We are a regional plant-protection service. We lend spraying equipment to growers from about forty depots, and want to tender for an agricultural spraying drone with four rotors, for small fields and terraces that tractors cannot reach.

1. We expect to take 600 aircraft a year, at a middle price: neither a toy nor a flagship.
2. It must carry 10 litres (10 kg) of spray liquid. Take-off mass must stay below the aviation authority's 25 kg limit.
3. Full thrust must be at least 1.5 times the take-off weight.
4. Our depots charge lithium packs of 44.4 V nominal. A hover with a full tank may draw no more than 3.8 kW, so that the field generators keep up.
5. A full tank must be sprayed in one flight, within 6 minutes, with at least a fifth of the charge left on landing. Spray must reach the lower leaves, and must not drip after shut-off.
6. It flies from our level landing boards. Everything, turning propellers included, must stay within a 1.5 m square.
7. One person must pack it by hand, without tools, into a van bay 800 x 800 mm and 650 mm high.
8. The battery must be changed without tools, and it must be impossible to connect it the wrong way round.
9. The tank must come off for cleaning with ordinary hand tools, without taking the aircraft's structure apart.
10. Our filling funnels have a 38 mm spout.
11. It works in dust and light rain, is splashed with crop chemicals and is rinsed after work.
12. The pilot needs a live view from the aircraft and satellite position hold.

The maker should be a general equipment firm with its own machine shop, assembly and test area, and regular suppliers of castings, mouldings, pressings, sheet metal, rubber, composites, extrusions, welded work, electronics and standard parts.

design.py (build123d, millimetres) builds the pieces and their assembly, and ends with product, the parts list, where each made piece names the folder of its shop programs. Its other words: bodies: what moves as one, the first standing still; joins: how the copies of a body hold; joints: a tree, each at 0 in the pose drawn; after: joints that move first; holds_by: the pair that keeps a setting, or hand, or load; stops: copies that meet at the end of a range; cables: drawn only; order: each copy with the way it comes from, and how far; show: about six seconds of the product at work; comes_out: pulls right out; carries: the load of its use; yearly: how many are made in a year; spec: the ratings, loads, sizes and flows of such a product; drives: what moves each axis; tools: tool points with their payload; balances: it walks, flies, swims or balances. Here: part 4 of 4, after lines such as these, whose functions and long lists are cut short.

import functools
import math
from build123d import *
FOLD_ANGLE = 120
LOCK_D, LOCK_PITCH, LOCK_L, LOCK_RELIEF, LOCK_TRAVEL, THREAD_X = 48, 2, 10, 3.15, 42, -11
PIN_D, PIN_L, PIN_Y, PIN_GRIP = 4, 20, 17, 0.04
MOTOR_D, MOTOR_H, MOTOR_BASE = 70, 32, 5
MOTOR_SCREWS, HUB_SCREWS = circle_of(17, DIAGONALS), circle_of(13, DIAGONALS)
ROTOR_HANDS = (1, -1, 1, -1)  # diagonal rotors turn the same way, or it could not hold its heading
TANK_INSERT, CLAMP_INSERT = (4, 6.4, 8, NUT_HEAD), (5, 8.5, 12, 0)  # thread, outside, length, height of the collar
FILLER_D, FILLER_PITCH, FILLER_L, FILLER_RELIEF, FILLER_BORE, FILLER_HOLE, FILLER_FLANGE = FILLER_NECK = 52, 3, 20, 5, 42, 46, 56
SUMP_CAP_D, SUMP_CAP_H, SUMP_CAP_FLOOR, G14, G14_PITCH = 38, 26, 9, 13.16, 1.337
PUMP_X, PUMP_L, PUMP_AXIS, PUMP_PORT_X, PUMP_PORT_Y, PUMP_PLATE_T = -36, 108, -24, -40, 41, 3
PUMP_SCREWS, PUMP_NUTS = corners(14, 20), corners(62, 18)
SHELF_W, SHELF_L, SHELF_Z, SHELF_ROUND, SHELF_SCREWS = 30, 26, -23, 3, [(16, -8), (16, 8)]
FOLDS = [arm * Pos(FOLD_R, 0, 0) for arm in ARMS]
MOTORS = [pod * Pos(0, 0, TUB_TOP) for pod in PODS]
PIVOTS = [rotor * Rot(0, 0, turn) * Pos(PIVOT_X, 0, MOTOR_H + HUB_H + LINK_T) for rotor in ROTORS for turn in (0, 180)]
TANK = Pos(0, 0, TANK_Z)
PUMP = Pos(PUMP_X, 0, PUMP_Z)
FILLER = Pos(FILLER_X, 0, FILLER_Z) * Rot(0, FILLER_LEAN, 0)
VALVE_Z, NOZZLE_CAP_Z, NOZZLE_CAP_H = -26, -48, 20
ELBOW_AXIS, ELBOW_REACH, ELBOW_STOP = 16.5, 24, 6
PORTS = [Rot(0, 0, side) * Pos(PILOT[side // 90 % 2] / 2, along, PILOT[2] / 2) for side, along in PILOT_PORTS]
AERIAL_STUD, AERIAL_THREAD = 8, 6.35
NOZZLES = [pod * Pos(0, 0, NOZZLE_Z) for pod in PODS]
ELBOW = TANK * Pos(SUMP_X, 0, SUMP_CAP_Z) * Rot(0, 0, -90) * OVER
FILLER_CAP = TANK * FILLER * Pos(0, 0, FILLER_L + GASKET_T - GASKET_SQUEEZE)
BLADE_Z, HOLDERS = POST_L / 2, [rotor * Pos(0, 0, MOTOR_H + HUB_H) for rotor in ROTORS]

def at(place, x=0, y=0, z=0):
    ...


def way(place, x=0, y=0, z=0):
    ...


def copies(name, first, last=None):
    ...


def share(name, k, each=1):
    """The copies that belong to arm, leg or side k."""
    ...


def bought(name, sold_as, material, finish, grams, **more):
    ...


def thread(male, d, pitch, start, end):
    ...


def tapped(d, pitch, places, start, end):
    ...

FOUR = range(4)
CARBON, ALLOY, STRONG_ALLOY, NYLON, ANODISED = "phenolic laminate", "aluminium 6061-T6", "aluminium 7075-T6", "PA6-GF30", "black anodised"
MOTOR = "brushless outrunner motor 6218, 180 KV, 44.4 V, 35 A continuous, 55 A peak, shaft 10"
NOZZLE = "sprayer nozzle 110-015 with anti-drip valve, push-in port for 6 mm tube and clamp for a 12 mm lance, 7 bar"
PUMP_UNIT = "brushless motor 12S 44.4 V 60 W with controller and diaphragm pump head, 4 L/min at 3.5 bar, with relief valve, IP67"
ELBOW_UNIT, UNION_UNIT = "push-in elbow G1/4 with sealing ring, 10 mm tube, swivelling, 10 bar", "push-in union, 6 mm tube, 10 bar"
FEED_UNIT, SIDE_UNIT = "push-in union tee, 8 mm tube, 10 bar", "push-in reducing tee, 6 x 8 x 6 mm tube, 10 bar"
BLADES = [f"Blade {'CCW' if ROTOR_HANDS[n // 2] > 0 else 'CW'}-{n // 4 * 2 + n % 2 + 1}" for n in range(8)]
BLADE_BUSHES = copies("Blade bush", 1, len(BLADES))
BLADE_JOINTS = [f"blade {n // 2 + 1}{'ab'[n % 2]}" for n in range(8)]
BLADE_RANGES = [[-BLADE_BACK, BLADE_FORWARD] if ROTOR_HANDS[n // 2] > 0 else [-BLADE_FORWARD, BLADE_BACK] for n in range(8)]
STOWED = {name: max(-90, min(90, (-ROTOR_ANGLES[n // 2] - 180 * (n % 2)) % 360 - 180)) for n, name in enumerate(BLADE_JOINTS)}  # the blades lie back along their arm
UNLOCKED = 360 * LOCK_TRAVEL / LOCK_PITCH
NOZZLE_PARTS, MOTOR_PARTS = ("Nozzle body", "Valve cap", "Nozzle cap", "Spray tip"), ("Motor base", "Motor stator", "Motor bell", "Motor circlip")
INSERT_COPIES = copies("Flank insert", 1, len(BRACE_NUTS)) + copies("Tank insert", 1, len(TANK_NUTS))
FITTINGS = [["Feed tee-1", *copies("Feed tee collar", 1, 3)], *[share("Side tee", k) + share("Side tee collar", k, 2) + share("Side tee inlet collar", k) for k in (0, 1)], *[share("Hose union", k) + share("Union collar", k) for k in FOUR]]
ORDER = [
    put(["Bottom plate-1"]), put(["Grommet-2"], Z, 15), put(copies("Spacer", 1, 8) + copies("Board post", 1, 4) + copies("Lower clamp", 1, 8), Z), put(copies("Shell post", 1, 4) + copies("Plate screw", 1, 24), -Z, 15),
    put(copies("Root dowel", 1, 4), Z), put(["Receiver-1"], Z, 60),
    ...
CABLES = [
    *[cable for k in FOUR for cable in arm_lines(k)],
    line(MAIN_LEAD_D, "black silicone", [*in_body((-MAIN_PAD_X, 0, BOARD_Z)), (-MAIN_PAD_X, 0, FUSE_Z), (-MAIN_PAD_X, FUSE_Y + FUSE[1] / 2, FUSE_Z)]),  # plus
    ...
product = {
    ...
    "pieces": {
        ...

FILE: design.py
        **{name: entry for piece, (d, outside, length, collar), grams in (("Tank insert", TANK_INSERT, 1.8), ("Flank insert", CLAMP_INSERT, 3.4)) for name, entry in
           bought(piece, f"knurled heat-set insert M{d}, {outside} x {length}, stainless", "stainless steel 316", "stainless steel", grams, threads=tapped(d, {4: 0.7, 5: 0.8}[d], [(0, 0)], collar, -length)).items()},
        **bought("Grommet", "split three-cable rubber grommet for a 32 mm hole, 8 + 8 + 4, 2.5 mm panel", "rubber", "black rubber", 7.5, flexible=True),
        **bought("Antenna grommet", "split rubber grommet for an 8 mm hole, 8 x 3, 2.5 mm panel", "rubber", "black rubber", 0.4, flexible=True),
        **bought("Camera grommet", "split rubber grommet for an 8 mm hole, 8 x 3, 4 mm panel", "rubber", "black rubber", 0.5, flexible=True), **bought("Lead bush", "three-cable rubber bush for a 16 mm hole, 5 + 5 + 2", "rubber", "black rubber", 1.7),
        **bought("Motor base", MOTOR, "aluminium 7075", ANODISED, 52, threads=tapped(4, 0.7, MOTOR_SCREWS, 0, MOTOR_BASE)), **bought("Motor stator", MOTOR, "copper on silicon steel", "copper", 205),
        **bought("Motor bell", MOTOR, "aluminium and steel", ANODISED, 131, threads=tapped(3, 0.5, HUB_SCREWS, MOTOR_H, MOTOR_H - 3.5)),
        **bought("Motor circlip", MOTOR, "spring steel", "blackened spring steel", 0.4),
        **bought("Motor bearing outer ring", MOTOR, "bearing steel 100Cr6", "steel", 6), **bought("Motor bearing inner ring", MOTOR, "bearing steel 100Cr6", "steel", 3),
        **bought("Speed controller", "brushless speed controller 12S 44.4 V 80 A, adjustable current limit, potted with its supply and throttle leads, 4 mm phase sockets, on a thermal adhesive pad", "potted board", "black plastic", 72),
        **bought("Motor plug", "4 mm bullet plug, sleeved, 70 A", "brass", "gold", 1.2),
        **bought("Nozzle body", NOZZLE, "PA6-GF30", "black plastic", 20, threads=[thread(True, 20, 1.5, (-22, 0, VALVE_Z), (-13, 0, VALVE_Z)), thread(True, 13, 1.5, (0, 0, NOZZLE_CAP_Z - 12), (0, 0, NOZZLE_CAP_Z))]),
        **bought("Valve cap", NOZZLE, "PA6-GF30", "black plastic", 12, threads=[thread(False, 20, 1.5, (-13, 0, 0), (-22, 0, 0))]),
        **bought("Nozzle cap", NOZZLE, "acetal", "#2fcf94 plastic", 5, threads=tapped(13, 1.5, [(0, 0)], 0, -12)), **bought("Spray tip", NOZZLE, "acetal", "#2fcf94 plastic", 1),
        **bought("Hose union", UNION_UNIT, "pbt", "black plastic", 4), **bought("Union collar", UNION_UNIT, "pom", "blue plastic", 0.3),
        **bought("Feed tee", FEED_UNIT, "pbt", "black plastic", 11), **bought("Feed tee collar", FEED_UNIT, "pom", "blue plastic", 0.4),
        **bought("Side tee", SIDE_UNIT, "pbt", "black plastic", 9), **bought("Side tee collar", SIDE_UNIT, "pom", "blue plastic", 0.3), **bought("Side tee inlet collar", SIDE_UNIT, "pom", "blue plastic", 0.4),
        **bought("Elbow stud", ELBOW_UNIT, "brass", "black nickel", 14.3, threads=[thread(True, G14, G14_PITCH, (0, 0, 0), (0, 0, -7))]), **bought("Elbow body", ELBOW_UNIT, "pbt", "black plastic", 9), **bought("Elbow collar", ELBOW_UNIT, "pom", "black plastic", 0.6),
        **bought("Strainer", "filter washer 28 mm with 50-mesh stainless thimble, FKM rim", "rubber FKM", "black rubber", 3), **bought("Vent valve", "duckbill check valve for a 4 mm hole", "rubber FKM", "black rubber", 0.2),
        **bought("Pump housing", PUMP_UNIT, "nylon and steel", "black plastic", 310, threads=tapped(3, 0.5, PUMP_SCREWS, 0, -6)), **bought("Pump rotor", PUMP_UNIT, "steel", "steel", 76),
        **bought("Pump inlet collar", PUMP_UNIT, "pom", "blue plastic", 0.6), **bought("Pump outlet collar", PUMP_UNIT, "pom", "blue plastic", 0.4),
        **bought("Battery", "lithium polymer battery 12S 44.4 V 16 Ah 25C, with balance lead, thermistor and protection", "lithium polymer", "#c9bdae plastic", 4200),
        **bought("Battery pad", "self-adhesive anti-slip pad 136 x 50 x 6, solid, 60 Shore", "silicone", "black rubber", 47), **bought("Cable tie", "cable tie 3.6 x 140, nylon, 180 N", "nylon", "black plastic", 0.4, flexible=True),
        **bought("Main fuse", "slow strip fuse 200 A 70 V, bolted between ring lugs, sleeved", "copper and nylon", "black plastic", 22),
        **bought("Strap", "hook-and-loop battery strap 22 x 500", "fabric", "black fabric", 11, flexible=True),
        **bought("Power socket", "XT90PW board socket, 90 A", "nylon and brass", "yellow plastic", 8), **bought("Power plug", "XT90 plug, 90 A", "nylon and brass", "yellow plastic", 7),
        **bought("Link socket", "JST XH board socket, 6 pins, 3 A", "nylon", "white plastic", 0.6), **bought("Link plug", "JST XH plug, 6 pins, 3 A", "nylon", "white plastic", 0.5),
        **bought("Signal plug", "keyed signal plug with latch, 1.25 mm pitch, 1 A", "nylon", "white plastic", 0.2),
        **bought("Pump socket", "MR30 socket, 3 poles, 15 A", "nylon and brass", "yellow plastic", 1.5), **bought("Pump plug", "MR30 plug, 3 poles, 15 A", "nylon and brass", "yellow plastic", 1.5),
        **{name: entry for half in ("socket", "plug") for name, entry in bought(f"Red {half}", f"shrouded 8 mm bullet {half}, anti-spark, 250 A, 400 A peak", "nylon and brass", "#e01820 plastic", 11).items()},
        **{name: entry for half in ("socket", "plug") for name, entry in bought(f"Black {half}", f"shrouded 10 mm bullet {half}, 250 A, 400 A peak", "nylon and brass", "black plastic", 15).items()},
        **bought("Flight controller", "agricultural flight controller 5 V 2 W, with gyroscopes, accelerometers and barometer", "aluminium case", "dark grey paint", 48),
        **bought("Foam pad", "double-sided damping foam pad 44 x 34 x 2", "foam", "grey foam", 1), **bought("Receiver", "radio receiver 2.4 GHz, 5 V 0.3 W, self-adhesive", "ABS", "black plastic", 9),
        **bought("Antenna", "satellite antenna with compass, 5 V 0.4 W, self-adhesive", "ABS", "white plastic", 30), **bought("Status lamp", "status lamp module 5 V 0.5 W, self-adhesive", "PC", "black plastic", 4),
        **bought("Camera", "pilot's camera with video transmitter, 5 V 2 W", "ABS", "black plastic", 26, threads=tapped(3, 0.5, SHELF_SCREWS, SHELF_Z, SHELF_Z + 6)),
        **bought("Aerial", "whip aerial 2.4 GHz on an SMA bulkhead", "TPE and brass", "black plastic", 10, threads=[thread(True, AERIAL_THREAD, 0.706, (0, 0, 0), (0, 0, -AERIAL_STUD))]),
        **bought("Aerial nut", "SMA bulkhead nut 1/4-36", "brass", "gold", 0.4, threads=tapped(AERIAL_THREAD, 0.706, [(0, 0)], 0, 2)),
    },
    "bodies": {
        "frame": ["Bottom plate-1"],
        **{f"arm {k + 1}": [name for part, each in (("Outer hinge", 1), ("Outer tube", 1), ("Motor mount", 1), ("Lead bush", 1), ("Mount cap", 1), ("Mount screw", 4), ("Pod cover", 1), ("Speed controller", 1), ("Motor plug", 3), ("Mount dowel", 1), ("Pod cage", 1), ("Cage screw", 4),
                                                     ("Motor base", 1), ("Motor stator", 1), ("Motor bearing outer ring", 2), ("Motor screw", 4), ("Drop tube", 1), ("Hose union", 1), ("Union collar", 1), *[(part, 1) for part in NOZZLE_PARTS])
                            for name in share(part, k, each)] + share("Hinge screw", k, 4)[2:] + share("Arm clip", k, 2)[1:] for k in FOUR},
        **{f"sleeve {k + 1}": share("Lock sleeve", k) for k in FOUR},
        **{f"rotor {k + 1}": [name for part, each in (("Motor bell", 1), ("Motor circlip", 1), ("Motor bearing inner ring", 2), ("Blade hub", 1), ("Hub screw", 4), ("Blade washer", 4), ("Link plate", 1), ("Link post", 2), ("Link screw", 2), ("Pivot screw", 2), ("Pivot washer", 2), ("Pivot nut", 2))
                              for name in share(part, k, each)] + share("Link plate", k + 4) for k in FOUR},
        **{joint: [name, bush] for joint, name, bush in zip(BLADE_JOINTS, BLADES, BLADE_BUSHES)},
        "pump rotor": ["Pump rotor-1"],
        "filler cap": ["Filler cap-1", "Cap gasket-1", "Vent valve-1"],
    },
    "joins": [
        *[[name, f"Inner tube-{k + 1}", "clamp"] for k in FOUR for name in share("Lower clamp", k, 2) + share("Upper clamp", k, 2)],
        *[[f"{a}-{k + 1}", f"{b}-{k + 1}", how] for k in FOUR for a, b, how in (
            ("Root collar", "Inner tube", "press"), ("Inner hinge", "Inner tube", "glue"), ("Outer hinge", "Outer tube", "glue"), ("Hinge pin", "Inner hinge", "press"), ("Motor mount", "Outer tube", "clamp"), ("Mount cap", "Outer tube", "clamp"),
            ("Lead bush", "Motor mount", "press"), ("Speed controller", "Pod cover", "glue"), ("Drop tube", "Pod cage", "glue"), ("Nozzle body", "Drop tube", "clamp"), ("Leg", "Leg socket", "glue"), ("Leg clip", "Leg", "press"), ("Tank clamp", "Leg", "clamp"),
            ("Skid tee", "Leg", "clamp"), ("Power plug", "Power socket", "press"), ("Mount dowel", "Motor mount", "press"), ("Leg seal", "Leg socket", "press"))],
        *[[f"Root dowel-{k + 1}", f"Lower clamp-{2 * k + 1}", "press"] for k in FOUR],
        *[[name, bush, "overmould"] for name, bush in zip(BLADES, BLADE_BUSHES)],
        *[[name, f"Speed controller-{k + 1}", "press"] for k in FOUR for name in share("Motor plug", k, 3)],

        *[[clip, f"{('Inner', 'Outer')[n % 2]} tube-{n // 2 + 1}", "press"] for n, clip in enumerate(copies("Arm clip", 1, 8))],
        *[[name, f"Skid-{k + 1}", "press"] for k in (0, 1) for name in share("Foam sleeve", k, 3) + share("End cap", k, 2)],
        *[[collar, fitting[0], "press"] for fitting in FITTINGS for collar in fitting[1:]],
        *[[name, "Tank-1", "press"] for name in INSERT_COPIES], ["Filler neck-1", "Tank-1", "weld"], ["Sump neck-1", "Tank-1", "weld"],
        *[[name, "Power board-1", "solder"] for name in [*copies("Power socket", 1, 4), "Link socket-1"]],
        *[[name, "Flight controller-1", "press"] for name in copies("Signal plug", 1, len(PORTS))],
        *[[f"{name} plug-1", f"{name} socket-1", "press"] for name in ("Link", "Pump", "Red", "Black")],
        ["Foam pad-1", "Access plate-1", "glue"], ["Flight controller-1", "Foam pad-1", "glue"], ["Receiver-1", "Bottom plate-1", "glue"], ["Status lamp-1", "Camera bracket-1", "glue"],
        ["Mast clamp-1", "Inner tube-1", "clamp"], ["Mast-1", "Mast clamp-1", "glue"], ["Antenna seat-1", "Mast-1", "glue"], ["Antenna-1", "Antenna seat-1", "glue"],
        ["Cap gasket-1", "Filler cap-1", "press"], ["Vent valve-1", "Filler cap-1", "snap"], *[[name, "Battery tray-1", "glue"] for name in copies("Battery pad", 1, 2)], ["Elbow body-1", "Elbow stud-1", "press"],
        *[[name, "Lower shell-1", "snap"] for name in ("Grommet-1", "Antenna grommet-1", "Camera grommet-1")], ["Grommet-2", "Bottom plate-1", "snap"], *[["Strap-1", name, "tie"] for name in ("Battery-1", *copies("Strap anchor", 1, 2))],
    ],
    "joints": [
        *[{"name": f"fold {k + 1}", "type": "hinge", "on": "frame", "moves": f"arm {k + 1}", "at": list(at(FOLDS[k], y=PIN_Y)), "axis": [0, 0, 1], "range": [0, FOLD_ANGLE],
           "after": {f"lock {k + 1}": UNLOCKED, **{name: STOWED[name] for name in BLADE_JOINTS[2 * k:2 * k + 2]}}, "holds_by": [f"Hinge pin-{k + 1}", f"Outer hinge-{k + 1}"]} for k in FOUR],
        *[{"name": f"lock {k + 1}", "type": "screw", "on": f"arm {k + 1}", "moves": f"sleeve {k + 1}", "at": list(at(FOLDS[k])), "axis": list(way(FOLDS[k], 1)), "pitch": LOCK_PITCH, "range": [0, UNLOCKED], "comes_out": True} for k in FOUR],
        *[{"name": f"rotor {k + 1}", "type": "hinge", "on": f"arm {k + 1}", "moves": f"rotor {k + 1}", "at": list(at(MOTORS[k], z=MOTOR_H / 2)), "axis": [0, 0, ROTOR_HANDS[k]]} for k in FOUR],
        *[{"name": name, "type": "hinge", "on": f"rotor {n // 2 + 1}", "moves": name, "at": list(at(PIVOTS[n], z=BLADE_Z)), "axis": [0, 0, 1], "range": BLADE_RANGES[n],
           "holds_by": [f"Blade washer-{2 * n + 2}", BLADES[n]]} for n, name in enumerate(BLADE_JOINTS)],
        {"name": "pump", "type": "hinge", "on": "frame", "moves": "pump rotor", "at": list(at(PUMP, z=PUMP_AXIS)), "axis": [1, 0, 0]},
        {"name": "filler cap", "type": "screw", "on": "frame", "moves": "filler cap", "at": list(at(FILLER_CAP)), "axis": list(way(FILLER, z=1)), "pitch": FILLER_PITCH, "range": [0, 4 * 360], "comes_out": True},
    ],
    "stops": [{"joint": f"fold {k + 1}", "at": angle, "between": [f"Outer hinge-{k + 1}", f"Inner hinge-{k + 1}"]} for k in FOUR for angle in (0, FOLD_ANGLE)],
    # A rotor's ratings are those at the motor's continuous and peak currents; the controller's limit is set to the latter. The speed is that without a propeller.
    "drives": [*[{"joint": f"rotor {k + 1}", "by": [f"Motor stator-{k + 1}", f"Motor bell-{k + 1}"], "rated": 1.8, "peak": 2.8, "speed": 47900} for k in FOUR],
               {"joint": "pump", "by": ["Pump housing-1", "Pump rotor-1"], "rated": 0.12, "peak": 0.16, "speed": 21600}],
    "tools": [{"on": "Tank-1", "at": list(at(TANK, 15, 0, -78)), "payload_kg": 10}],
    "balances": True,
    "carries": [{"on": ["Tank-1"], "newtons": 100}],
    "cables": CABLES,  # in-line plugs, the fuse, tees and unions hang in their leads and hoses
    "order": ORDER,  # each lead and hose goes in with the piece that it ends on
    "show": [
        {"move": {**{f"rotor {k + 1}": 1440 for k in FOUR}, "pump": 2880}, "seconds": 2.5, "steady": True},
        {"move": {**STOWED, **{f"lock {k + 1}": UNLOCKED for k in FOUR}}, "seconds": 1},
        {"move": {f"fold {k + 1}": FOLD_ANGLE for k in FOUR}, "seconds": 1.2},
        {"move": {f"fold {k + 1}": 0 for k in FOUR}, "seconds": 1.2},
        {"move": {**{name: 0 for name in BLADE_JOINTS}, **{f"lock {k + 1}": 0 for k in FOUR}}, "seconds": 1},
    ],
    "spec": {"grams": 13600, "volts": 44.4, "watts": 3800,
             "flows": [{"of": "water", "bar": 0.03, "in": list(at(TANK * FILLER)), "out": list(at(ELBOW, ELBOW_REACH - 2, 0, ELBOW_AXIS)), "bore": 6},
                       {"of": "water", "bar": 3.5, "in": list(at(NOZZLES[0], z=-2)), "out": list(at(NOZZLES[0], z=NOZZLE_CAP_Z - 24)), "bore": 0.8}]},
}
